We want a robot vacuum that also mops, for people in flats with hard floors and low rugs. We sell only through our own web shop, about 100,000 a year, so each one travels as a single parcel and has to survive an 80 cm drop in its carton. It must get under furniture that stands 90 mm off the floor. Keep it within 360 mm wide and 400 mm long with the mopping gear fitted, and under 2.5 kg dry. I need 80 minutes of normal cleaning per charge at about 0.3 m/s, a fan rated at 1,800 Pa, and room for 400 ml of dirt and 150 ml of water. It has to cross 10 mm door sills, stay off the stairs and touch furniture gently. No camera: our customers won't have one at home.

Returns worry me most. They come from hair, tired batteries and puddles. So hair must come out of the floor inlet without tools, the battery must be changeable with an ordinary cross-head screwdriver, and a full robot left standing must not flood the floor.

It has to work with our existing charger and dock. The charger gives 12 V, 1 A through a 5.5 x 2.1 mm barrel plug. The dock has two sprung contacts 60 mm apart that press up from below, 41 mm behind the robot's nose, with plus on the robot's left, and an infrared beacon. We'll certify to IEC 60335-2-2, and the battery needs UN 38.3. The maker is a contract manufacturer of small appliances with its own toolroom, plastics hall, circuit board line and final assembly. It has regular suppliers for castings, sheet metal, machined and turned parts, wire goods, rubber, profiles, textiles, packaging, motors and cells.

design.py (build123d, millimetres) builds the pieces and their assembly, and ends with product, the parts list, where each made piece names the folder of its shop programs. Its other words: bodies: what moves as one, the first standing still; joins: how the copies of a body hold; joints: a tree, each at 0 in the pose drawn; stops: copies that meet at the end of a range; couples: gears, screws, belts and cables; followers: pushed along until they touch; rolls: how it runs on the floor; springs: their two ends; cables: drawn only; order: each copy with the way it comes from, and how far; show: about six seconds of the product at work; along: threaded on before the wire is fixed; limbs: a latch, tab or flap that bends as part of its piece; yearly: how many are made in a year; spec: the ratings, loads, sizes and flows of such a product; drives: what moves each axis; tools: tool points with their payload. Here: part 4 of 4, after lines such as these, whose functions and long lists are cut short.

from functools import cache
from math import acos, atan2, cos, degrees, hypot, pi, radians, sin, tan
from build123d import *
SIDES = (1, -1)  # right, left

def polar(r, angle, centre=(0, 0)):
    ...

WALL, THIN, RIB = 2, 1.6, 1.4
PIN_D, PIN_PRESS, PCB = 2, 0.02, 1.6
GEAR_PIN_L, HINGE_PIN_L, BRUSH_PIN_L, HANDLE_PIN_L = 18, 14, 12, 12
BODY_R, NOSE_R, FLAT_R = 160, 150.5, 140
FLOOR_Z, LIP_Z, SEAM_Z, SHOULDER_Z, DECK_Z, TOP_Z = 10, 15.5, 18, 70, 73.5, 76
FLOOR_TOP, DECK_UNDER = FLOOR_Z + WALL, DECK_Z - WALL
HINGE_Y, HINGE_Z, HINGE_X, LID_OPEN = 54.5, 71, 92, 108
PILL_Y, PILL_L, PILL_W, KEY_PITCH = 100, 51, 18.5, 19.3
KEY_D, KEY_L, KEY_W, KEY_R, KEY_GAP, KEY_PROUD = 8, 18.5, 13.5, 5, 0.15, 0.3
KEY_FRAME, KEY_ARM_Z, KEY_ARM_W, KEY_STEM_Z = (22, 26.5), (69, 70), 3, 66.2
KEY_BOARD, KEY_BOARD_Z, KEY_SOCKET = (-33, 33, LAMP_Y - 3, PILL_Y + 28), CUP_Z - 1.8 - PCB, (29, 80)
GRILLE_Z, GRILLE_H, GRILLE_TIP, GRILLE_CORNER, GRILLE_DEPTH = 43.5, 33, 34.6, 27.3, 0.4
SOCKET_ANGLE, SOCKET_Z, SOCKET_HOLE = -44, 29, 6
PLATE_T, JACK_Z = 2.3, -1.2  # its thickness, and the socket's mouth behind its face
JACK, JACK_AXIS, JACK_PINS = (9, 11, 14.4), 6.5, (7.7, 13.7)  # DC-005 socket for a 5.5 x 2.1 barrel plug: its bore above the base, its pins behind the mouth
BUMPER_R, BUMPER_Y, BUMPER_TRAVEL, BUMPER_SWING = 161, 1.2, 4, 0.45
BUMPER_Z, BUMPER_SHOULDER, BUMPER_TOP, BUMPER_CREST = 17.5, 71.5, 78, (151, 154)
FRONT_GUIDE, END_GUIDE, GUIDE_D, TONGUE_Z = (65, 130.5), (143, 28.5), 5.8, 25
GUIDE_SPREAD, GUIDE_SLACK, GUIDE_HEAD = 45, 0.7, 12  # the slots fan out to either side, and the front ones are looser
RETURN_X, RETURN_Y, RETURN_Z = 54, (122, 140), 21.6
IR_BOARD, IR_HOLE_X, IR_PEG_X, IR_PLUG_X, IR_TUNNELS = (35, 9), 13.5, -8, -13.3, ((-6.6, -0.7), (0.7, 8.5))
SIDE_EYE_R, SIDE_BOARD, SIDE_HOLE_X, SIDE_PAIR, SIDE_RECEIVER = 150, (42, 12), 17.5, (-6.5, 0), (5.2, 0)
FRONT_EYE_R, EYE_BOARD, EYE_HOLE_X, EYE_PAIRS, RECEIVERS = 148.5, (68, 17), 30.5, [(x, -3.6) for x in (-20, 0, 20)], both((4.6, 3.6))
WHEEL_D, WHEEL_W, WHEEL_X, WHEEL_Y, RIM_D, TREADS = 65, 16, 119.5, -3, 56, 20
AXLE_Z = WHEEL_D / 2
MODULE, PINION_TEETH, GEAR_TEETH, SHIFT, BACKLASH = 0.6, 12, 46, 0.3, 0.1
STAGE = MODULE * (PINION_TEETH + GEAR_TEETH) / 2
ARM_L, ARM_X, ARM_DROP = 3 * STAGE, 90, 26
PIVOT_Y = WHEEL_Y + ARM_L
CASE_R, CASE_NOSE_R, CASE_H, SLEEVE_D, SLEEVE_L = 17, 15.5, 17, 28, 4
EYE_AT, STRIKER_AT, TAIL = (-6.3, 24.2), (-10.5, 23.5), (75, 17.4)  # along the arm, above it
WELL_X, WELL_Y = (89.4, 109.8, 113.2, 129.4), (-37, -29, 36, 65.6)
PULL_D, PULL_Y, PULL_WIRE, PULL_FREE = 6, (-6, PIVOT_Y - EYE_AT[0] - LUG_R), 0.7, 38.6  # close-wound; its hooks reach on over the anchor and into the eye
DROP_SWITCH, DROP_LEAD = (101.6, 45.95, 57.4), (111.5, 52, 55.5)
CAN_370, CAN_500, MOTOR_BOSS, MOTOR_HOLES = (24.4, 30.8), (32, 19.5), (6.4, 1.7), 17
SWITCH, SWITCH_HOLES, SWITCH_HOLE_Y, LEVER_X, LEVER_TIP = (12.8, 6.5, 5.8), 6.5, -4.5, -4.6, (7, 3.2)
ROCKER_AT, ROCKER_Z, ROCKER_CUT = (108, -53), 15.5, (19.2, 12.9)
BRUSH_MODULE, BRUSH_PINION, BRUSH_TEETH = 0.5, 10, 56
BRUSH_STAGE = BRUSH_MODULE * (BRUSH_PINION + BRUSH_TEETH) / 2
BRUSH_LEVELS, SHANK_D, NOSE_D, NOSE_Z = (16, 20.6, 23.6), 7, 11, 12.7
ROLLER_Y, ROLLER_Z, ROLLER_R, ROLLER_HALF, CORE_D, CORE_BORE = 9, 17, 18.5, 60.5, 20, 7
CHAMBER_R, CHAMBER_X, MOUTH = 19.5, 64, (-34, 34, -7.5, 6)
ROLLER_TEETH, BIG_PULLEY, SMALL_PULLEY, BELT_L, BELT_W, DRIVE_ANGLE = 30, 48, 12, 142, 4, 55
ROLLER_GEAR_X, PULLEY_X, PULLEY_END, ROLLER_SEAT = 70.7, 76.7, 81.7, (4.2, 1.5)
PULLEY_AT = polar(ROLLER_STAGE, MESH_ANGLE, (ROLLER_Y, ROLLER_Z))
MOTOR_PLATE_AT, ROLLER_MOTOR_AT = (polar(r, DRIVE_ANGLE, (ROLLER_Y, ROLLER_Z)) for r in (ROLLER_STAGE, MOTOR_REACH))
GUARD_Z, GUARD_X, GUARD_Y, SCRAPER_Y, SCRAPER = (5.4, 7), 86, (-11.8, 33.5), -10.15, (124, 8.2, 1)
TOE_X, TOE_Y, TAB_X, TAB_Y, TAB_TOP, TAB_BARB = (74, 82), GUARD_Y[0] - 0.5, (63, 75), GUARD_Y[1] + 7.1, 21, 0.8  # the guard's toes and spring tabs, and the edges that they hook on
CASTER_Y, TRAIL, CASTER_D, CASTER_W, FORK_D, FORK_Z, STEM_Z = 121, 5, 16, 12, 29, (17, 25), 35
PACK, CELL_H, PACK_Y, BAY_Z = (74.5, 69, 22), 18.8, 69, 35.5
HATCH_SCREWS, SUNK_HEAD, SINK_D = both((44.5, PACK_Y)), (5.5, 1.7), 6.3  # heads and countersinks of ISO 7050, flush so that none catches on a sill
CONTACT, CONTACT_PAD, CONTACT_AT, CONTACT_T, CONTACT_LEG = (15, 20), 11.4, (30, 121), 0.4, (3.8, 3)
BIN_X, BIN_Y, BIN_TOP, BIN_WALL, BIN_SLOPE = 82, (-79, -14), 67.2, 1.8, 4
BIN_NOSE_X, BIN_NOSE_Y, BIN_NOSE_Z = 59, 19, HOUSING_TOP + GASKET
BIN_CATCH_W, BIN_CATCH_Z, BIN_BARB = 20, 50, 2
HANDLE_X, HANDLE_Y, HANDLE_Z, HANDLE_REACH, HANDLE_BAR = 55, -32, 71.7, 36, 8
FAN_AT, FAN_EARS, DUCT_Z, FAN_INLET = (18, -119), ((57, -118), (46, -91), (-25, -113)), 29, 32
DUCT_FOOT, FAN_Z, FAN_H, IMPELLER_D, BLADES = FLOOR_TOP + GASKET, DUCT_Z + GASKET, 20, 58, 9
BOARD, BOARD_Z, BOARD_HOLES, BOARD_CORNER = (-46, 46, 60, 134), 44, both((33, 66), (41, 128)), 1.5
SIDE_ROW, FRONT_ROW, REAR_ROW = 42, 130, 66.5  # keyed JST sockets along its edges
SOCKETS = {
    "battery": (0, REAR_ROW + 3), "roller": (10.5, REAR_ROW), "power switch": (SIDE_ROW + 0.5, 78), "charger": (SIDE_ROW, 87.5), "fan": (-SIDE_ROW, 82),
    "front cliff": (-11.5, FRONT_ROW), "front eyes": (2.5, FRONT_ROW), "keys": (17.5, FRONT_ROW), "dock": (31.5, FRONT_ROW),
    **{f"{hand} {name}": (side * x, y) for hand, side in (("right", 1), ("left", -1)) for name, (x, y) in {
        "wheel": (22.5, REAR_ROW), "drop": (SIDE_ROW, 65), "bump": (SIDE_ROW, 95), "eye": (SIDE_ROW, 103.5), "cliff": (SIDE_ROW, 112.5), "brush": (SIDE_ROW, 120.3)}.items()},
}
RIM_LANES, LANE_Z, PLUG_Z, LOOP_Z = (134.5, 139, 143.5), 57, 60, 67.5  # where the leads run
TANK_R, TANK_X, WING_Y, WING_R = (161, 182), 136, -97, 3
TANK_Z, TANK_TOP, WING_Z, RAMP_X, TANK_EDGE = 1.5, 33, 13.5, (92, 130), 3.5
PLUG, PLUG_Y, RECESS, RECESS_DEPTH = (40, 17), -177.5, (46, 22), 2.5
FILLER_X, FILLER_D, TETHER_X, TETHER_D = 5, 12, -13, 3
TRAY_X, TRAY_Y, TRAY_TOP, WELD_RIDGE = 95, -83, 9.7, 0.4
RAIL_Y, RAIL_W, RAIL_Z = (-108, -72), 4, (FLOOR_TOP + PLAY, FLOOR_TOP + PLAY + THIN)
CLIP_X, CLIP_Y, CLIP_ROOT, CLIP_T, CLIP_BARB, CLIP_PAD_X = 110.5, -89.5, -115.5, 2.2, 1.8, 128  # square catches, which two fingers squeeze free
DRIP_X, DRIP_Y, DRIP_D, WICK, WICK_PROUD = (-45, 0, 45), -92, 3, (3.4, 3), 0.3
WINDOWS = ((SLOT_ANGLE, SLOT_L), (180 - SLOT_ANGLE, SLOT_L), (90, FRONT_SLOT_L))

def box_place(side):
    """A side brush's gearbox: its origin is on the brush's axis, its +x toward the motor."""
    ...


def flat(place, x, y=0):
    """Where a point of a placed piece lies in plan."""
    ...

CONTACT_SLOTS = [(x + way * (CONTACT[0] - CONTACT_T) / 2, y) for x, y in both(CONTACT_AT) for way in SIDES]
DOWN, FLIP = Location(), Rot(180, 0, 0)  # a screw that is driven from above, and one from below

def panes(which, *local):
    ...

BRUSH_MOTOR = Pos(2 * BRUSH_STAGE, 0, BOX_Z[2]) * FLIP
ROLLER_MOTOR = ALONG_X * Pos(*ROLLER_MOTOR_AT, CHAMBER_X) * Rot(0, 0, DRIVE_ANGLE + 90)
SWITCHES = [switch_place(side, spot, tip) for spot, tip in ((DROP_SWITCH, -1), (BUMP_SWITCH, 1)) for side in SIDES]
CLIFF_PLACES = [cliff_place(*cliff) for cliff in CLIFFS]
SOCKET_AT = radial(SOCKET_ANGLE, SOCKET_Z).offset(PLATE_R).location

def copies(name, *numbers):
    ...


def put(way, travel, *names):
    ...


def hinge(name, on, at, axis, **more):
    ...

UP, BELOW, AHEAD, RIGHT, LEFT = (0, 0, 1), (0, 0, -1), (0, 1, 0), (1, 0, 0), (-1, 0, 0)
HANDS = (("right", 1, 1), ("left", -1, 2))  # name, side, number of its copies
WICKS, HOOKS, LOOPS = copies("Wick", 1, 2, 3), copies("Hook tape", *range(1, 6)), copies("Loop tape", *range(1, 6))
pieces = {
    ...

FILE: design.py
    "Guide screw": {"bought": f"washer-head thread-forming screw 2.9 x 8, head {GUIDE_HEAD}", "material": "steel", "finish": "zinc steel", "grams": 1.5,
                    "threads": [{"male": True, "d": 2.9, "pitch": -1.3, "from": [0, 0, 0], "to": [0, 0, -8]}]},

    "Hatch screw": {"bought": f"countersunk thread-forming screw 2.9 x 9.5, head {SUNK_HEAD[0]}", "material": "steel", "finish": "zinc steel", "grams": 0.5,
                    "threads": [{"male": True, "d": 2.9, "pitch": -1.3, "from": [0, 0, -SUNK_HEAD[1]], "to": [0, 0, -9.5]}]},
    "Motor screw": {"bought": "ISO7045 M2.5x5"}, "Fan screw": {"bought": "TAPPING 2.9x16"},  # the motor screws have a thread-locking patch
    **{f"{name} screw": {"bought": "TAPPING 2.9x9.5"} for name in ("Shell", "Board", "Cap", "Gearbox", "Housing")},
    **{f"{name} screw": {"bought": "TAPPING 2.2x9.5"} for name in ("Panel", "Cliff", "Strip", "Cover", "Brush")},
    "Switch screw": {"bought": "TAPPING 2.2x10"}, "Sensor screw": {"bought": "TAPPING 2.2x6.5"},
}

bodies = {
    "frame": ["Chassis-1"],
    "lid": ["Lid-1", "Magnet-1", *copies("Hinge pin", 1, 2)],
    "bumper": ["Bumper-1", "Bumper strip-1", "Front window-1", "Front sensor board-1", "Front hood-1", *copies("Side window", 1, 2), *copies("Side sensor board", 1, 2),
               *copies("Side hood", 1, 2), *copies("Strip screw", 1, 2, 3, 4), *copies("Sensor screw", 1, 2, 3, 4)],
    "caster": ["Caster fork-1", "Caster pin-1", "Headed pin-1"], "caster roller": ["Caster roller-1"],
    "roller": ["Roller core-1", "Roller gear-1", "Roller collar-1", *copies("Roller blade", 1, 2), *copies("Bristle strip", 1, 2), *copies("Roller cap", 1, 2)],
    "pulley": ["Pulley cluster-1"], "roller rotor": ["Roller rotor-1", "Motor pulley-1"], "fan": ["Impeller-1"],
    "bin": ["Bin-1", "Bin cover-1", "Inlet flap-1", "Filter gasket-1", "Filter frame-1", "HEPA pleats-1"], "handle": ["Bin handle-1", *copies("Handle pin", 1, 2)],
    "tank": ["Tank top-1", "Tank base-1", "Tank strip-1", *WICKS, "Filler plug-1", "Vent valve-1", "Mop pad-1", *HOOKS, *LOOPS],
}
joins = [
    ["Magnet-1", "Lid-1", "glue"], ["Magnet-2", "Upper shell-1", "glue"], ["Exhaust foam-1", "Upper shell-1", "glue"],
    ["Charging socket-1", "Socket plate-1", "press"], ["Power switch-1", "Chassis-1", "snap"], ["Battery pad-1", "Battery hatch-1", "glue"],
    ["Front window-1", "Bumper-1", "glue"], ["Headed pin-1", "Caster fork-1", "press"], ["Caster pin-1", "Caster fork-1", "press"],
    ["Headed pin-2", "Roller housing-1", "press"], ["Motor pulley-1", "Roller rotor-1", "press"], ["Roller gear-1", "Roller cap-1", "press"],
    ["Roller collar-1", "Roller cap-2", "press"], ["Roller guard-1", "Chassis-1", "snap"], ["Vent valve-1", "Filler plug-1", "press"],
    *([wick, "Tank base-1", "press"] for wick in WICKS), *([tape, "Tank base-1", "glue"] for tape in HOOKS), *([tape, "Mop pad-1", "sew"] for tape in LOOPS),
    ["Scraper-1", "Roller guard-1", "glue"], ["Inlet gasket-1", "Roller housing-1", "glue"], ["Outlet gasket-1", "Fan duct-1", "glue"], ["Fan gasket-1", "Fan duct-1", "glue"],
    ["Bin cover-1", "Bin-1", "snap"],  # it comes off to empty the bin and lift out the filter
    ["Inlet flap-1", "Bin-1", "press"],  # stretched over two pegs; suction bends it open
    ["HEPA pleats-1", "Filter frame-1", "glue"], ["Filter gasket-1", "Bin-1", "glue"], ["Duct gasket-1", "Chassis-1", "glue"],
    ["Tank top-1", "Tank base-1", "weld"],  # ultrasonic, with the horn on the flat sole, 1.6 from the ridge
    ["Tank strip-1", "Tank top-1", "glue"],
    ["Filler plug-1", "Tank top-1", "press"],  # it is pulled up to fill, and hangs on its stem
]
BIN_CATCH_BEND, CLIP_BEND = 7, 6  # degrees that free the bin and the tank
joints = [
    hinge("lid", "frame", (0, HINGE_Y, HINGE_Z), LEFT, range=[0, LID_OPEN], holds_by="hand"),  # magnets hold it shut; open, it leans on its stops and the panel's edge
    # the bumper floats: pushed back, it also swings about its nose; its shift sideways is left off
    {"name": "bumper", "type": "turn-slide", "on": "frame", "moves": "bumper", "at": [0, FRONT_GUIDE[1], TONGUE_Z], "axis": [0, -1, 0], "about": list(UP),
     "range": {"slide": [0, BUMPER_TRAVEL], "turn": [-BUMPER_SWING, BUMPER_SWING]}, "after": {"bumper.slide": BUMPER_TRAVEL / 2}},
    hinge("caster", "frame", (0, CASTER_Y, FORK_Z[1]), UP), hinge("caster roller", "caster", (0, CASTER_Y - TRAIL, CASTER_D / 2), LEFT),
    hinge("roller", "frame", (0, ROLLER_Y, ROLLER_Z), LEFT), hinge("pulley", "frame", (PULLEY_X, *PULLEY_AT), LEFT),
    hinge("roller rotor", "frame", (CHAMBER_X, *ROLLER_MOTOR_AT), LEFT), hinge("fan", "frame", (*FAN_AT, FAN_Z + FAN_H), UP),
    {"name": "bin", "type": "slide", "on": "frame", "moves": "bin", "at": [0, HANDLE_Y, BIN_TOP], "axis": list(UP), "range": [0, 70], "comes_out": True, "holds_by": "hand",
     "after": {"lid": LID_OPEN, "bin catch": BIN_CATCH_BEND}},
    hinge("handle", "bin", (0, HANDLE_Y, HANDLE_Z), LEFT, range=[0, 183], holds_by="hand", after={"lid": LID_OPEN}),
    {"name": "tank", "type": "slide", "on": "frame", "moves": "tank", "at": [0, sum(RAIL_Y) / 2, TRAY_TOP], "axis": [0, -1, 0], "range": [0, 100], "comes_out": True,
     "holds_by": ["Tank top-1", "Chassis-1"], "after": {"right catch": CLIP_BEND, "left catch": CLIP_BEND}},
]
stops = [
    {"joint": "lid", "at": 0, "between": ["Lid-1", "Upper shell-1"]}, {"joint": "lid", "at": LID_OPEN, "between": ["Lid-1", "Upper shell-1"]},
    {"joint": "bumper.slide", "at": 0, "between": ["Bumper strip-1", "Chassis-1"]}, {"joint": "bumper.slide", "at": BUMPER_TRAVEL, "between": ["Bumper strip-1", "Chassis-1"]},
    {"joint": "tank", "at": 0, "between": ["Tank top-1", "Chassis-1"]}, {"joint": "bin", "at": 0, "between": ["Bin-1", "Chassis-1"]},
    {"joint": "handle", "at": 0, "between": ["Bin handle-1", "Bin cover-1"]},
]
couples = [
    {"follows": "pulley", "drive": "roller", "ratio": -ROLLER_TEETH / PINION_TEETH, "between": ["Pulley cluster-1", "Roller gear-1"]},
    {"follows": "roller rotor", "drive": "pulley", "between": ["Motor pulley-1", "Pulley cluster-1"], "belt": "Belt-1"},
]
drives = [
    {"joint": "roller", "by": ["Roller motor-1", "Roller rotor-1"], "rated": 0.045, "peak": 0.2, "speed": 4200},
    {"joint": "fan", "by": ["Blower-1", "Impeller-1"], "rated": 0.008, "peak": 0.02, "speed": 90000},
]
KEY_ROOT = THIN - KEY_FRAME[0]
limbs = [
    {"name": name, "of": "Key set-1", "box": [[KEY_ROOT + 0.2, y - length / 2, KEY_STEM_Z - 0.5], [KEY_W, y + length / 2, TOP_Z + 1]],
     "at": [KEY_ROOT + 0.2, y, sum(KEY_ARM_Z) / 2], "axis": list(AHEAD), "range": [0, 1]}
    for name, y, length in (("rear key", -KEY_PITCH, KEY_D), ("start key", 0, KEY_L), ("front key", KEY_PITCH, KEY_D))
]
limbs.append({"name": "bin catch", "of": "Upper shell-1", "box": [[-BIN_CATCH_W / 2 - 0.5, BIN_NOSE_Y - 3, BIN_CATCH_Z + 0.2], [BIN_CATCH_W / 2 + 0.5, BIN_NOSE_Y + 4, TOP_Z]],
              "at": [0, BIN_NOSE_Y + 1.3, BIN_CATCH_Z + 0.2], "axis": list(LEFT), "range": [0, BIN_CATCH_BEND]})
springs, followers, wheel_steps, brush_steps = [], [], [], []

for hand, side, n in HANDS:
    out, inward, case, cap = (side, 0, 0), (-side, 0, 0), f"{hand.title()} gear case-1", f"{hand.title()} wheel cap-1"
    one = lambda name: f"{name}-{n}"
    pair = lambda name, skip=0: copies(name, skip + 2 * n - 1, skip + 2 * n)
    three = lambda name: copies(name, 3 * n - 2, 3 * n - 1, 3 * n)
    arm, wheel, brush = f"{hand} arm", f"{hand} wheel", f"{hand} brush"
    first, second = pair("Wheel cluster")
    bodies |= {
        arm: [case, one("Gear cover"), one("Wheel motor"), one("Pivot pin"), *pair("Gear pin"), *pair("Bush"), *pair("Motor screw"), *three("Cover screw")],
        wheel: [one("Axle"), one("Axle gear"), one("Wheel hub"), one("Tyre")],
        f"{wheel} gear 2": [second], f"{wheel} gear 1": [first], f"{wheel} rotor": [one("Wheel rotor"), one("Wheel pinion")],
        brush: [one("Brush gear"), one("Brush hub"), one("Brush screw"), one("Felt washer"), *three("Bristle tuft")],
        f"{brush} gear": [one("Brush cluster")], f"{brush} rotor": [one("Brush rotor"), one("Brush pinion")],
    }
    joins += [
        [one("Hinge pin"), "Lid-1", "press"], [one("Handle pin"), "Bin handle-1", "press"], [one("Dock contact"), "Chassis-1", "stake"], [one("Side window"), "Bumper-1", "glue"],
        [one("Wheel pinion"), one("Wheel rotor"), "press"], [one("Axle gear"), one("Axle"), "press"], [one("Wheel hub"), one("Axle"), "press"], [one("Tyre"), one("Wheel hub"), "overmould"],
        [one("Pivot pin"), one("Gear cover"), "press"], [pair("Bush")[0], case, "press"], [pair("Bush")[1], one("Gear cover"), "press"], *([pin, case, "press"] for pin in pair("Gear pin")),
        [one("Brush pinion"), one("Brush rotor"), "press"], [one("Brush pin"), one("Brush case"), "press"], *([one("Brush hub"), tuft, "overmould"] for tuft in three("Bristle tuft")),
        [one("Roller cap"), "Roller core-1", "press"],
    ]
    joints.append(hinge(arm, "frame", (side * (ARM_X + CASE_H / 2), PIVOT_Y, AXLE_Z), RIGHT, range=[0, ARM_DROP], lifted=True))
    joints += [hinge(name, arm, (side * (ARM_X + CASE_H / 2), WHEEL_Y + k * STAGE, AXLE_Z), LEFT) for k, name in enumerate((wheel, f"{wheel} gear 2", f"{wheel} gear 1", f"{wheel} rotor"))]
    joints += [hinge(name, "frame", (*flat(box_place(side), k * BRUSH_STAGE), BRUSH_LEVELS[1]), (0, 0, side)) for k, name in enumerate((brush, f"{brush} gear", f"{brush} rotor"))]
    near, far = sorted((side * (CLIP_X - 0.5), side * (CLIP_PAD_X + 0.2)))
    limbs.append({"name": f"{hand} catch", "of": "Tank top-1", "box": [[near, WING_Y + 0.5, TANK_Z], [far, TRAY_Y + 1, RAIL_Z[1] + 0.5]],
                  "at": [side * (CLIP_X + CLIP_T / 2), (2 * CLIP_ROOT + CLIP_Y) / 3, TRAY_TOP - 3], "axis": [0, 0, side], "range": [0, CLIP_BEND]})
    stops += [{"joint": arm, "at": 0, "between": [case, cap]}, {"joint": arm, "at": ARM_DROP, "between": [case, "Chassis-1"]}]
    couples += [
        {"follows": f"{wheel} gear 2", "drive": wheel, "ratio": -GEAR_TEETH / PINION_TEETH, "between": [second, one("Axle gear")]},
        {"follows": f"{wheel} gear 1", "drive": f"{wheel} gear 2", "ratio": -GEAR_TEETH / PINION_TEETH, "between": [first, second]},
        {"follows": f"{wheel} rotor", "drive": f"{wheel} gear 1", "ratio": -GEAR_TEETH / PINION_TEETH, "between": [one("Wheel pinion"), first]},
        {"follows": f"{brush} gear", "drive": brush, "ratio": -BRUSH_TEETH / BRUSH_PINION, "between": [one("Brush cluster"), one("Brush gear")]},
        {"follows": f"{brush} rotor", "drive": f"{brush} gear", "ratio": -BRUSH_TEETH / BRUSH_PINION, "between": [one("Brush pinion"), one("Brush cluster")]},
    ]
    drives += [
        {"joint": wheel, "by": [one("Wheel motor"), one("Wheel rotor")], "rated": 0.12, "peak": 0.4, "speed": 540},
        {"joint": brush, "by": [one("Brush motor"), one("Brush rotor")], "rated": 0.025, "peak": 0.12, "speed": 1020},
    ]
    springs += [
        {"copy": one("Wheel spring"), "from": ["frame", [side * (ARM_X + WALL / 2), PULL_Y[0], AXLE_Z + EYE_AT[1]]], "to": [arm, [side * (ARM_X + WALL / 2), PULL_Y[1], AXLE_Z + EYE_AT[1]]]},
        {"copy": one("Bumper spring"), "from": ["frame", [side * RETURN_X, RETURN_Y[0], RETURN_Z]], "to": ["bumper", [side * RETURN_X, RETURN_Y[1], RETURN_Z]]},
    ]
    for name, k, presser in ((f"{hand} drop lever", n, case), (f"{hand} bump lever", n + 2, "Bumper strip-1")):
        place = SWITCHES[k - 1]
        bodies[name] = [f"Switch lever-{k}"]
        joints.append(hinge(name, "frame", (place * Pos(LEVER_X, 0)).position, -Plane(place).z_dir, range=[0, 13]))
        followers.append({"joint": name, "between": [f"Switch lever-{k}", presser], "toward": -1})
    wheel_steps += [
        {"group": f"{hand} axle", "steps": [{"put": [one("Axle")]}, put(out, 30, one("Axle gear"))]},
        {"group": f"{hand} cover", "steps": [{"put": [one("Gear cover")]}, put(out, 20, pair("Bush")[1], one("Pivot pin"))]},
        {"group": f"{hand} tyre", "steps": [{"put": [one("Wheel hub")]}, put(out, 25, one("Tyre"))]},
        {"group": f"{hand} module", "steps": [
            {"put": [case]}, put(out, 25, pair("Bush")[0], *pair("Gear pin")), put(inward, 20, one("Wheel motor"), one("Wheel rotor")), put(out, 25, *pair("Motor screw")),
            put(out, 25, one("Wheel pinion")), put(out, 25, first), put(out, 25, second), put(out, 30, f"@{hand} axle"), put(out, 30, f"@{hand} cover"),
            put(out, 30, *three("Cover screw")), put(out, 30, f"@{hand} tyre")]},
        put(UP, 80, f"@{hand} module"), put(UP, 50, cap), put(UP, 50, *copies("Cap screw", *range(4 * n - 3, 4 * n + 1))),
        put(UP, 30, one("Microswitch"), one("Switch lever")), put(UP, 30, one("Switch screw")), put(UP, 30, one("Wheel spring")),
    ]
    brush_steps += [
        put(UP, 50, one("Brush case")), put(UP, 50, one("Brush pin")), put(UP, 50, one("Brush gear")), put(UP, 50, one("Brush cluster")),
        {"group": f"{hand} brush motor", "steps": [{"put": [one("Brush lid")]}, put(UP, 20, one("Brush motor"), one("Brush rotor")), put(BELOW, 15, *pair("Motor screw", 4)), put(BELOW, 15, one("Brush pinion"))]},
        put(UP, 50, f"@{hand} brush motor"), put(UP, 50, *three("Gearbox screw")),
        {"group": f"{hand} bristles", "steps": [{"put": three("Bristle tuft")}, put(UP, 15, one("Brush hub"))]},
    ]

SOCKET_OUT = (*polar(1, SOCKET_ANGLE), 0)
order = [
    {"put": ["Chassis-1"]}, put(BELOW, 25, "Power switch-1", *copies("Dock contact", 1, 2)),
    {"group": "caster", "steps": [{"put": ["Caster fork-1"]}, put(BELOW, 20, "Caster roller-1"), put(RIGHT, 30, "Caster pin-1")]},
    put(BELOW, 30, "@caster"), put(UP, 40, "Headed pin-1"),
    put(UP, 50, *copies("Cliff hood", 1, 2, 3)), put(UP, 40, *copies("IR board", 1, 2, 3)), put(UP, 45, *copies("Cliff screw", 1, 2, 3)),
    put(UP, 40, "Microswitch-3", "Switch lever-3"), put(UP, 40, "Microswitch-4", "Switch lever-4"), put(UP, 40, *copies("Switch screw", 3, 4)),
    put(UP, 40, *copies("Bumper spring", 1, 2)), put(UP, 50, "Bumper strip-1"), put(UP, 40, *copies("Guide screw", 1, 2, 3, 4)),
    *brush_steps,
    *wheel_steps,
    {"group": "roller drive", "steps": [
        {"put": ["Roller housing-1"]}, put(LEFT, 25, "Roller motor-1", "Roller rotor-1"), put(RIGHT, 30, *copies("Motor screw", 9, 10)), put(RIGHT, 20, "Motor pulley-1"),
        put(RIGHT, 25, "Pulley cluster-1"), put(RIGHT, 25, "Headed pin-2"), {"put": ["Belt-1"], "in_place": "wound"},  # rolled over the large pulley's open side
        put(UP, 35, "Inlet gasket-1")]},
    {"put": ["@roller drive"], "path": [[0, 0, 3], [0, -8, 0], [0, 0, 70]]}, put(BELOW, 25, *copies("Housing screw", 1, 2, 3, 4)),
    put(UP, 60, "Duct gasket-1"),
    {"group": "duct", "steps": [{"put": ["Fan duct-1"]}, put(AHEAD, 10, "Outlet gasket-1"), put(UP, 40, "Fan gasket-1")]}, put(UP, 70, "@duct"),
    {"group": "blower", "steps": [{"put": ["Blower-1", "Impeller-1"]}, put(UP, 40, *copies("Grommet", 1, 2, 3)), put(UP, 40, *copies("Spacer", 1, 2, 3))]}, put(UP, 50, "@blower"), put(UP, 60, *copies("Fan screw", 1, 2, 3)),
    {"group": "socket", "steps": [{"put": ["Socket plate-1"]}, put([-v for v in SOCKET_OUT], 15, "Charging socket-1")]}, put(UP, 60, "@socket"),
    put(UP, 40, "Main board-1"), put(UP, 40, *copies("Board screw", 1, 2, 3, 4)),
    {"group": "filter", "steps": [{"put": ["Filter frame-1"]}, put((0, -1, 0), 20, "HEPA pleats-1")]},
    {"group": "bin cover", "steps": [{"put": ["Bin cover-1"]}, put(UP, 10, "Bin handle-1"), put(RIGHT, 40, "Handle pin-1"), put(LEFT, 40, "Handle pin-2")]},
    {"group": "bin", "steps": [{"put": ["Bin-1"]}, put(UP, 30, "Inlet flap-1"), put(UP, 60, "Filter gasket-1"), put(UP, 60, "@filter"), put(UP, 15, "@bin cover")]},
    {"group": "lid", "steps": [{"put": ["Lid-1"]}, put(BELOW, 10, "Magnet-1")]},
    {"group": "top", "steps": [
        {"put": ["Upper shell-1"]}, put(UP, 15, "Magnet-2"), {"put": ["Exhaust foam-1"], "path": [[0, 2, 0], [0, 0, -50]]},
        put(UP, 70, "@bin"), put(UP, 20, "@lid"),
        *({"put": [f"Hinge pin-{n}"], "path": [[side * (HINGE_PIN_L + 1), 0, 0], [0, 0, -60]]} for _, side, n in HANDS),
        put(UP, 20, "Key bezel-1", "Light guide-1"), put(UP, 20, "Front panel-1"), put(BELOW, 65, "Key set-1"), put(BELOW, 55, "Key board-1"), put(BELOW, 65, *copies("Panel screw", 1, 2, 3, 4))]},
    put(UP, 70, "@top"), put(BELOW, 60, *copies("Shell screw", *range(1, 7))),
    {"group": "bumper", "steps": [
        {"put": ["Bumper-1"]}, *(step for n, (angle, _) in enumerate(WINDOWS[:2], 1) for step in (put((*polar(-1, angle), 0), 30, name) for name in (f"Side window-{n}", f"Side hood-{n}", f"Side sensor board-{n}", f"Sensor screw-{n}"))),
        put((0, -1, 0), 30, "Front window-1"), put((0, -1, 0), 30, "Front hood-1"), put((0, -1, 0), 30, "Front sensor board-1"), put((0, -1, 0), 30, *copies("Sensor screw", 3, 4))]},
    put(AHEAD, 170, "@bumper"), put(BELOW, 20, *copies("Strip screw", 1, 2, 3, 4)),
    put(BELOW, 35, "Battery-1"), {"group": "hatch", "steps": [{"put": ["Battery hatch-1"]}, put(UP, 10, "Battery pad-1")]}, put(BELOW, 20, "@hatch"), put(BELOW, 25, *copies("Hatch screw", 1, 2)),
    {"group": "roller", "steps": [
        {"put": ["Roller core-1"]}, put(RIGHT, 130, *copies("Roller blade", 1, 2), *copies("Bristle strip", 1, 2)), put(RIGHT, 15, "Roller cap-1"), put(LEFT, 15, "Roller cap-2"),
        put(RIGHT, 20, "Bush-5"), put(LEFT, 20, "Bush-6"), put(RIGHT, 10, "Roller gear-1"), put(LEFT, 10, "Roller collar-1")]},
    put(BELOW, 45, "@roller"), {"group": "guard", "steps": [{"put": ["Roller guard-1"]}, put(BELOW, 10, "Scraper-1")]},
    {"put": ["@guard"], "turn": {"at": [0, TOE_Y, FLOOR_TOP], "axis": list(LEFT), "angle": 13}, "path": [[0, 2.6, 0], [0, 0, -25]]},
    put(BELOW, 15, *copies("Felt washer", 1, 2)), put(BELOW, 15, "@right bristles"), put(BELOW, 15, "@left bristles"), put(BELOW, 20, *copies("Brush screw", 1, 2)),
    {"group": "pad", "steps": [{"put": ["Mop pad-1"]}, put(UP, 10, *LOOPS)]},
    {"group": "plug", "steps": [{"put": ["Filler plug-1"]}, put(BELOW, 20, "Vent valve-1")]},
    {"group": "tank", "steps": [
        {"put": ["Tank base-1"]}, put(UP, 15, "Tank top-1"), put(UP, 40, "Tank strip-1"), put(BELOW, 10, *WICKS), put(UP, 20, "@plug"), put(BELOW, 12, *HOOKS), put(BELOW, 12, "@pad")]},
    put((0, -1, 0), 130, "@tank"),
]


def lead(colours, d, body, *way, ends=(), pins=()):
    """A bundle of wires from that body to a socket, along straight runs with round corners. ends, pins: where it fans out at either end."""
    way = [Vector(spot) for spot in way]
    runs = [(b - a).normalized() for a, b in zip(way, way[1:])]
    ring = 0.52 * d / sin(pi / len(colours)) if len(colours) > 1 else 0
    wires = []
    for k, colour in enumerate(colours):
        first = (Vector(ends[0]) - way[0]).normalized() if ends else Plane(way[0], z_dir=runs[0]).x_dir
        aside = ring * first.rotate(Axis((0, 0, 0), runs[0]), k * 360 / len(colours))
        through = [(body, ends[k] if ends else way[0] + aside, runs[0])]
        for corner, before, after in zip(way[1:], runs, runs[1:]):
            turn = before.get_angle(after)
            reach = (3.3 * d + ring) * tan(radians(turn / 2))
            through.append(("frame", corner - before * reach + aside, before))
            aside = aside.rotate(Axis((0, 0, 0), before.cross(after)), turn)
            through.append(("frame", corner + after * reach + aside, after))
        through.append(("frame", pins[k] if pins else way[-1] + aside, runs[-1]))
        wires.append({"d": d, "finish": f"{colour} plastic", "through": [[on, [round(v, 2) for v in spot], [round(v, 3) for v in run]] for on, spot, run in through]})
    return wires


def spot(place, x=0, y=0, z=0):
    return tuple((place * Pos(x, y, z)).position)


def plugged(name, z=PLUG_Z, dx=0, dy=0):
    """The last corner and the end of a lead in an upright socket."""
    x, y = SOCKETS[name]
    return (x + dx, y + dy, z), (x + dx, y + dy, BOARD_Z + PCB + 1)


def entering(name, y, dx=0, z=BOARD_Z + PCB + 2.8):
    """The same for a socket that faces rearward."""
    x, end = SOCKETS[name]
    return (x + dx, y, z), (x + dx, end, z)


def rim_lane(side, x, z=LANE_Z):
    """Forward between the wheel's cap and the wall, then inward."""
    out = x - RIM_LANES[0]
    return [(side * x, WELL_Y[0], z), (side * x, WELL_Y[2] + out / 2, z), (side * (WELL_X[2] + out / 2), WELL_Y[3] + 3 + out, z)]


# Rails
#   BATT, VSYS  7.4 V (6 to 8.4), 4.3 A at full suction, 7 A fuse: the pack, through the battery lead and both wires of the rocker, which stops everything
#   VIN         12 V, 1 A: the socket's lead or the two dock wires, into the 8.4 V charger, which reads the pack's thermistor; the controller reads VIN
#   +3V3        3.3 V, 0.15 A and 0.4 at peaks: regulator on VSYS, for controller, gyroscope, radio, encoders, keys, detectors and receivers;
#               PULSE, its switched branch, feeds only the infrared emitters, so that daylight is read between pulses and taken off
# Loads and inputs (plugs: VH for battery and rocker, XH for 12 V, roller and blower, PH for the other motors, ZH for signals)
#   wheel motors and encoders  AT8833, 1.3 A each, shorted to brake; Hall inputs               five-core lead each
#   roller motor               AO3400A and SS34, 3 A stalled; 1.1 A resettable fuse, shunt      two wires
#   brush motors               the same, 0.8 A stalled; 0.2 A resettable fuse and shunt each    two wires each, crossed at the left motor: both sweep inward
#   blower                     its own driver on VSYS, 2.4 A; PWM out, speed in                 four-core lead
#   drop and bump switches     inputs; a dropped wheel halts all motors                         twin lead each
#   cliff sensors              analogue inputs                                                  three-core lead each
#   side sensors and receivers an analogue and a digital input                                  five-core lead each
#   front sensors, receivers   three analogue and two digital inputs                            eight-core lead
#   keys and lamp              three inputs and an output                                       six-core lead
CORES = ("red", "black", "yellow", "white", "blue", "green", "orange", "grey")
WIRES = ((1, CORES[:1]), (-1, CORES[1:2]))
POWER, MOTOR, SIGNAL = 1.6, 1.2, 0.9  # over the insulation: AWG 20, 24 and 28
JACK_TIP, JACK_TAIL, DOCK_LEG_X, UNDER_BOARD = -JACK_AXIS - 2.5, JACK_Z - sum(JACK_PINS) / 2, CONTACT_SLOTS[1][0] + 2, BOARD_Z - 2.8
leads = [  # each ends in a keyed crimp housing, which is left off
    lead(CORES[:3], POWER, "frame", (-8, 44, BAY_Z - PACK[2] + CELL_H - 0.1), (-8, 44, UNDER_BOARD), (-34, 44, UNDER_BOARD), (-34, 29, UNDER_BOARD),
         *entering("battery", 29, z=UNDER_BOARD)),  # with a loop of slack
    *(lead(CORES[:1], POWER, "frame", (ROCKER_AT[0] + k * 3.5, ROCKER_AT[1], ROCKER_Z + 16), (ROCKER_AT[0] + k * 3.5, ROCKER_AT[1], LANE_Z - k), *rim_lane(1, RIM_LANES[0], LANE_Z - k),
           (75, 81, PLUG_Z - k), *plugged("power switch", PLUG_Z - k, dy=k * 1.25)) for k in SIDES),
    *(lead(colour, MOTOR, "frame", spot(SOCKET_AT, 1, JACK_TIP, JACK_Z - behind_mouth), spot(SOCKET_AT, 13, JACK_TIP, JACK_TAIL - 2 * k), spot(SOCKET_AT, 13, LANE_Z - SOCKET_Z + 0.7 * k, JACK_TAIL - 2 * k),
           (123, -55, LANE_Z + 0.7 * k), *rim_lane(1, RIM_LANES[1], LANE_Z + 0.7 * k), (75, 87.5, PLUG_Z + 0.7 * k), *plugged("charger", PLUG_Z + 0.7 * k, dy=1.25 * k))
      for (k, colour), behind_mouth in zip(WIRES, JACK_PINS[::-1])),
    *(lead(colour, MOTOR, "frame", (side * DOCK_LEG_X, CONTACT_AT[1], FLOOR_TOP + CONTACT_T), (side * DOCK_LEG_X, CONTACT_AT[1], BOARD_Z - 5), (SOCKETS["dock"][0] + side, 139, BOARD_Z - 5),
           (SOCKETS["dock"][0] + side, 139, LANE_Z), *plugged("dock", LANE_Z, side)) for k, colour in WIRES for side in [-k]),  # the left pad is plus
    lead(CORES[:4], MOTOR, "frame", (FAN_AT[0] - 22, FAN_AT[1], FAN_Z + FAN_H + 2.5), (-66, -112, 55), (-96, -92, LANE_Z), (-122, -54, LANE_Z), *rim_lane(-1, RIM_LANES[1]), (-80, 82, PLUG_Z), *plugged("fan")),
    *(lead(colour, MOTOR, "frame", (x, y, z), (SOCKETS["roller"][0] - 2.5 * k, y, z), *entering("roller", 53, -2.5 * k))
      for k, colour in WIRES for x, y, z in [spot(ROLLER_MOTOR, k * (CAN_370[0] / 2 - 3.5), 0, -CAN_370[1] - 2.5)]),
    lead(CORES[:3], SIGNAL, "frame", spot(CLIFF_PLACES[0], IR_PLUG_X, 0, WALL + PCB + 1), spot(CLIFF_PLACES[0], IR_PLUG_X, 0, 11), (-23, 139, 44), (-23, 139, PLUG_Z), *plugged("front cliff")),
    lead(CORES, SIGNAL, "bumper", *(spot(panes(WINDOWS[2:], DOWN)[0], 0, RECEIVERS[0][1], FRONT_EYE_R - PCB - back) for back in (1, 8)), (0, 140, LOOP_Z),
         (-40, 136, LOOP_Z), (-46, 126, LOOP_Z), (-37, 120, LOOP_Z), (-30, FRONT_ROW + 1, LOOP_Z), *plugged("front eyes", LOOP_Z)),  # slack to hold the bumper clear
    lead(CORES[:6], SIGNAL, "frame", (*KEY_SOCKET, KEY_BOARD_Z + PCB + 2), (46, KEY_SOCKET[1], KEY_BOARD_Z + PCB + 2), (46, FRONT_ROW + 1, KEY_BOARD_Z + PCB + 2), *plugged("keys", PLUG_Z + 2)),
]
for hand, side, n in HANDS:
    on = lambda *way: [(side * x, y, z) for x, y, z in way]
    eye, cliff, (fork_x, _, fork_z), tail = panes([WINDOWS[n - 1]], DOWN)[0], CLIFF_PLACES[n], DROP_LEAD, -SWITCH[1] - 2.5
    (drop_x, drop_y, drop_z), (bump_x, bump_y, bump_z) = (spot(SWITCHES[k], -2.5, tail) for k in (0, 2))
    drop_ends, bump_ends = ([spot(SWITCHES[k + n - 1], x, tail) for x in (-5, 0)] for k in (0, 2))
    leads += [
        lead(CORES[:5], SIGNAL, f"{hand} arm", *on((ARM_X - CAN_370[1] - 7, PIVOT_Y - 8.6, AXLE_Z), (43, PIVOT_Y - 8.6, AXLE_Z), (43, 52, 45)), *entering(f"{hand} wheel", 52)),
        lead(CORES[1:3], SIGNAL, "frame", *on((drop_x, drop_y, drop_z), (drop_x, 15, drop_z), (drop_x, 15, 66), (drop_x, 26, 66), (fork_x, 34, 65), (fork_x, 45, fork_z), (fork_x, 65.5, fork_z),
             (80, 65.5, fork_z)), *plugged(f"{hand} drop", LANE_Z + 1), ends=drop_ends),
        lead(CORES[1:3], SIGNAL, "frame", *on((bump_x, bump_y, bump_z), (bump_x, -8, bump_z), (RIM_LANES[2], -8, 46), (RIM_LANES[2], 12, LANE_Z)), *rim_lane(side, RIM_LANES[2])[1:],
             *on((78, 95, PLUG_Z)), *plugged(f"{hand} bump"), ends=bump_ends),
        lead(CORES[:5], SIGNAL, "bumper", spot(eye, SIDE_RECEIVER[0], 0, SIDE_EYE_R - PCB - 1), spot(eye, SIDE_RECEIVER[0], 0, SIDE_EYE_R - 14), *on((120, 86, 52), (84, 103.5, PLUG_Z)), *plugged(f"{hand} eye")),
        lead(CORES[:3], SIGNAL, "frame", spot(cliff, IR_PLUG_X, 0, WALL + PCB + 1), spot(cliff, IR_PLUG_X, 0, 15), *on((100, 108, 50), (80, 112.5, PLUG_Z)), *plugged(f"{hand} cliff")),
        *(lead(colour, MOTOR, "frame", (x, y, z), (x, y, LANE_Z - 1 + 0.7 * k * side), *plugged(f"{hand} brush", LANE_Z - 1 + 0.7 * k * side, dy=k * side))
          for k, colour in WIRES for x, y, z in [spot(box_place(side) * BRUSH_MOTOR, k * side * (CAN_500[0] / 2 - 3.5), 0, -CAN_500[1] - 2.5)]),
    ]
cables = [wire for wires in leads for wire in wires]

product = {
    "name": "Robot vacuum and mop",
    "yearly": 100000,
    "pieces": pieces, "bodies": bodies, "joins": joins, "joints": joints, "stops": stops, "couples": couples, "drives": drives,
    "springs": springs, "limbs": limbs, "followers": followers, "cables": cables, "order": order,
    "rolls": {"along": list(AHEAD), "wheels": [["right wheel", "Tyre-1"], ["left wheel", "Tyre-2"], ["caster roller", "Caster roller-1"]]},
    "tools": [{"on": "Bin-1", "at": [0, -45, 35], "payload_kg": 0.15}, {"on": "Tank top-1", "at": [0, -145, 12], "payload_kg": 0.2}],
    "show": [
        {"move": {"roll": 300, "right brush": 720, "left brush": 720, "roller": 1440, "fan": 3600}, "seconds": 2.5, "steady": True},
        {"move": {"bumper.slide": BUMPER_TRAVEL}, "seconds": 0.3},
        {"move": {"roll": 0, "bumper.slide": 0, "caster": 180, "right brush": 1080, "left brush": 1080, "roller": 2160, "fan": 5400}, "seconds": 1.5},
        {"move": {"lid": LID_OPEN}, "seconds": 0.9}, {"move": {"lid": 0}, "seconds": 0.8},
    ],
    "spec": {"size": [2 * BUMPER_R, None, BUMPER_TOP], "grams": 2200, "volts": 7.4, "watts": 24, "run_hours": 1.33, "flows": [
        {"of": "air", "in": [0, ROLLER_Y - 14, GUARD_Z[1]], "out": [0, 1 - BODY_R, GRILLE_Z]},
        {"of": "water", "in": [FILLER_X, PLUG_Y, TANK_TOP - 10], "out": [DRIP_X[1], DRIP_Y - DRIP_D, TANK_Z + 2 * THIN]}]},
}
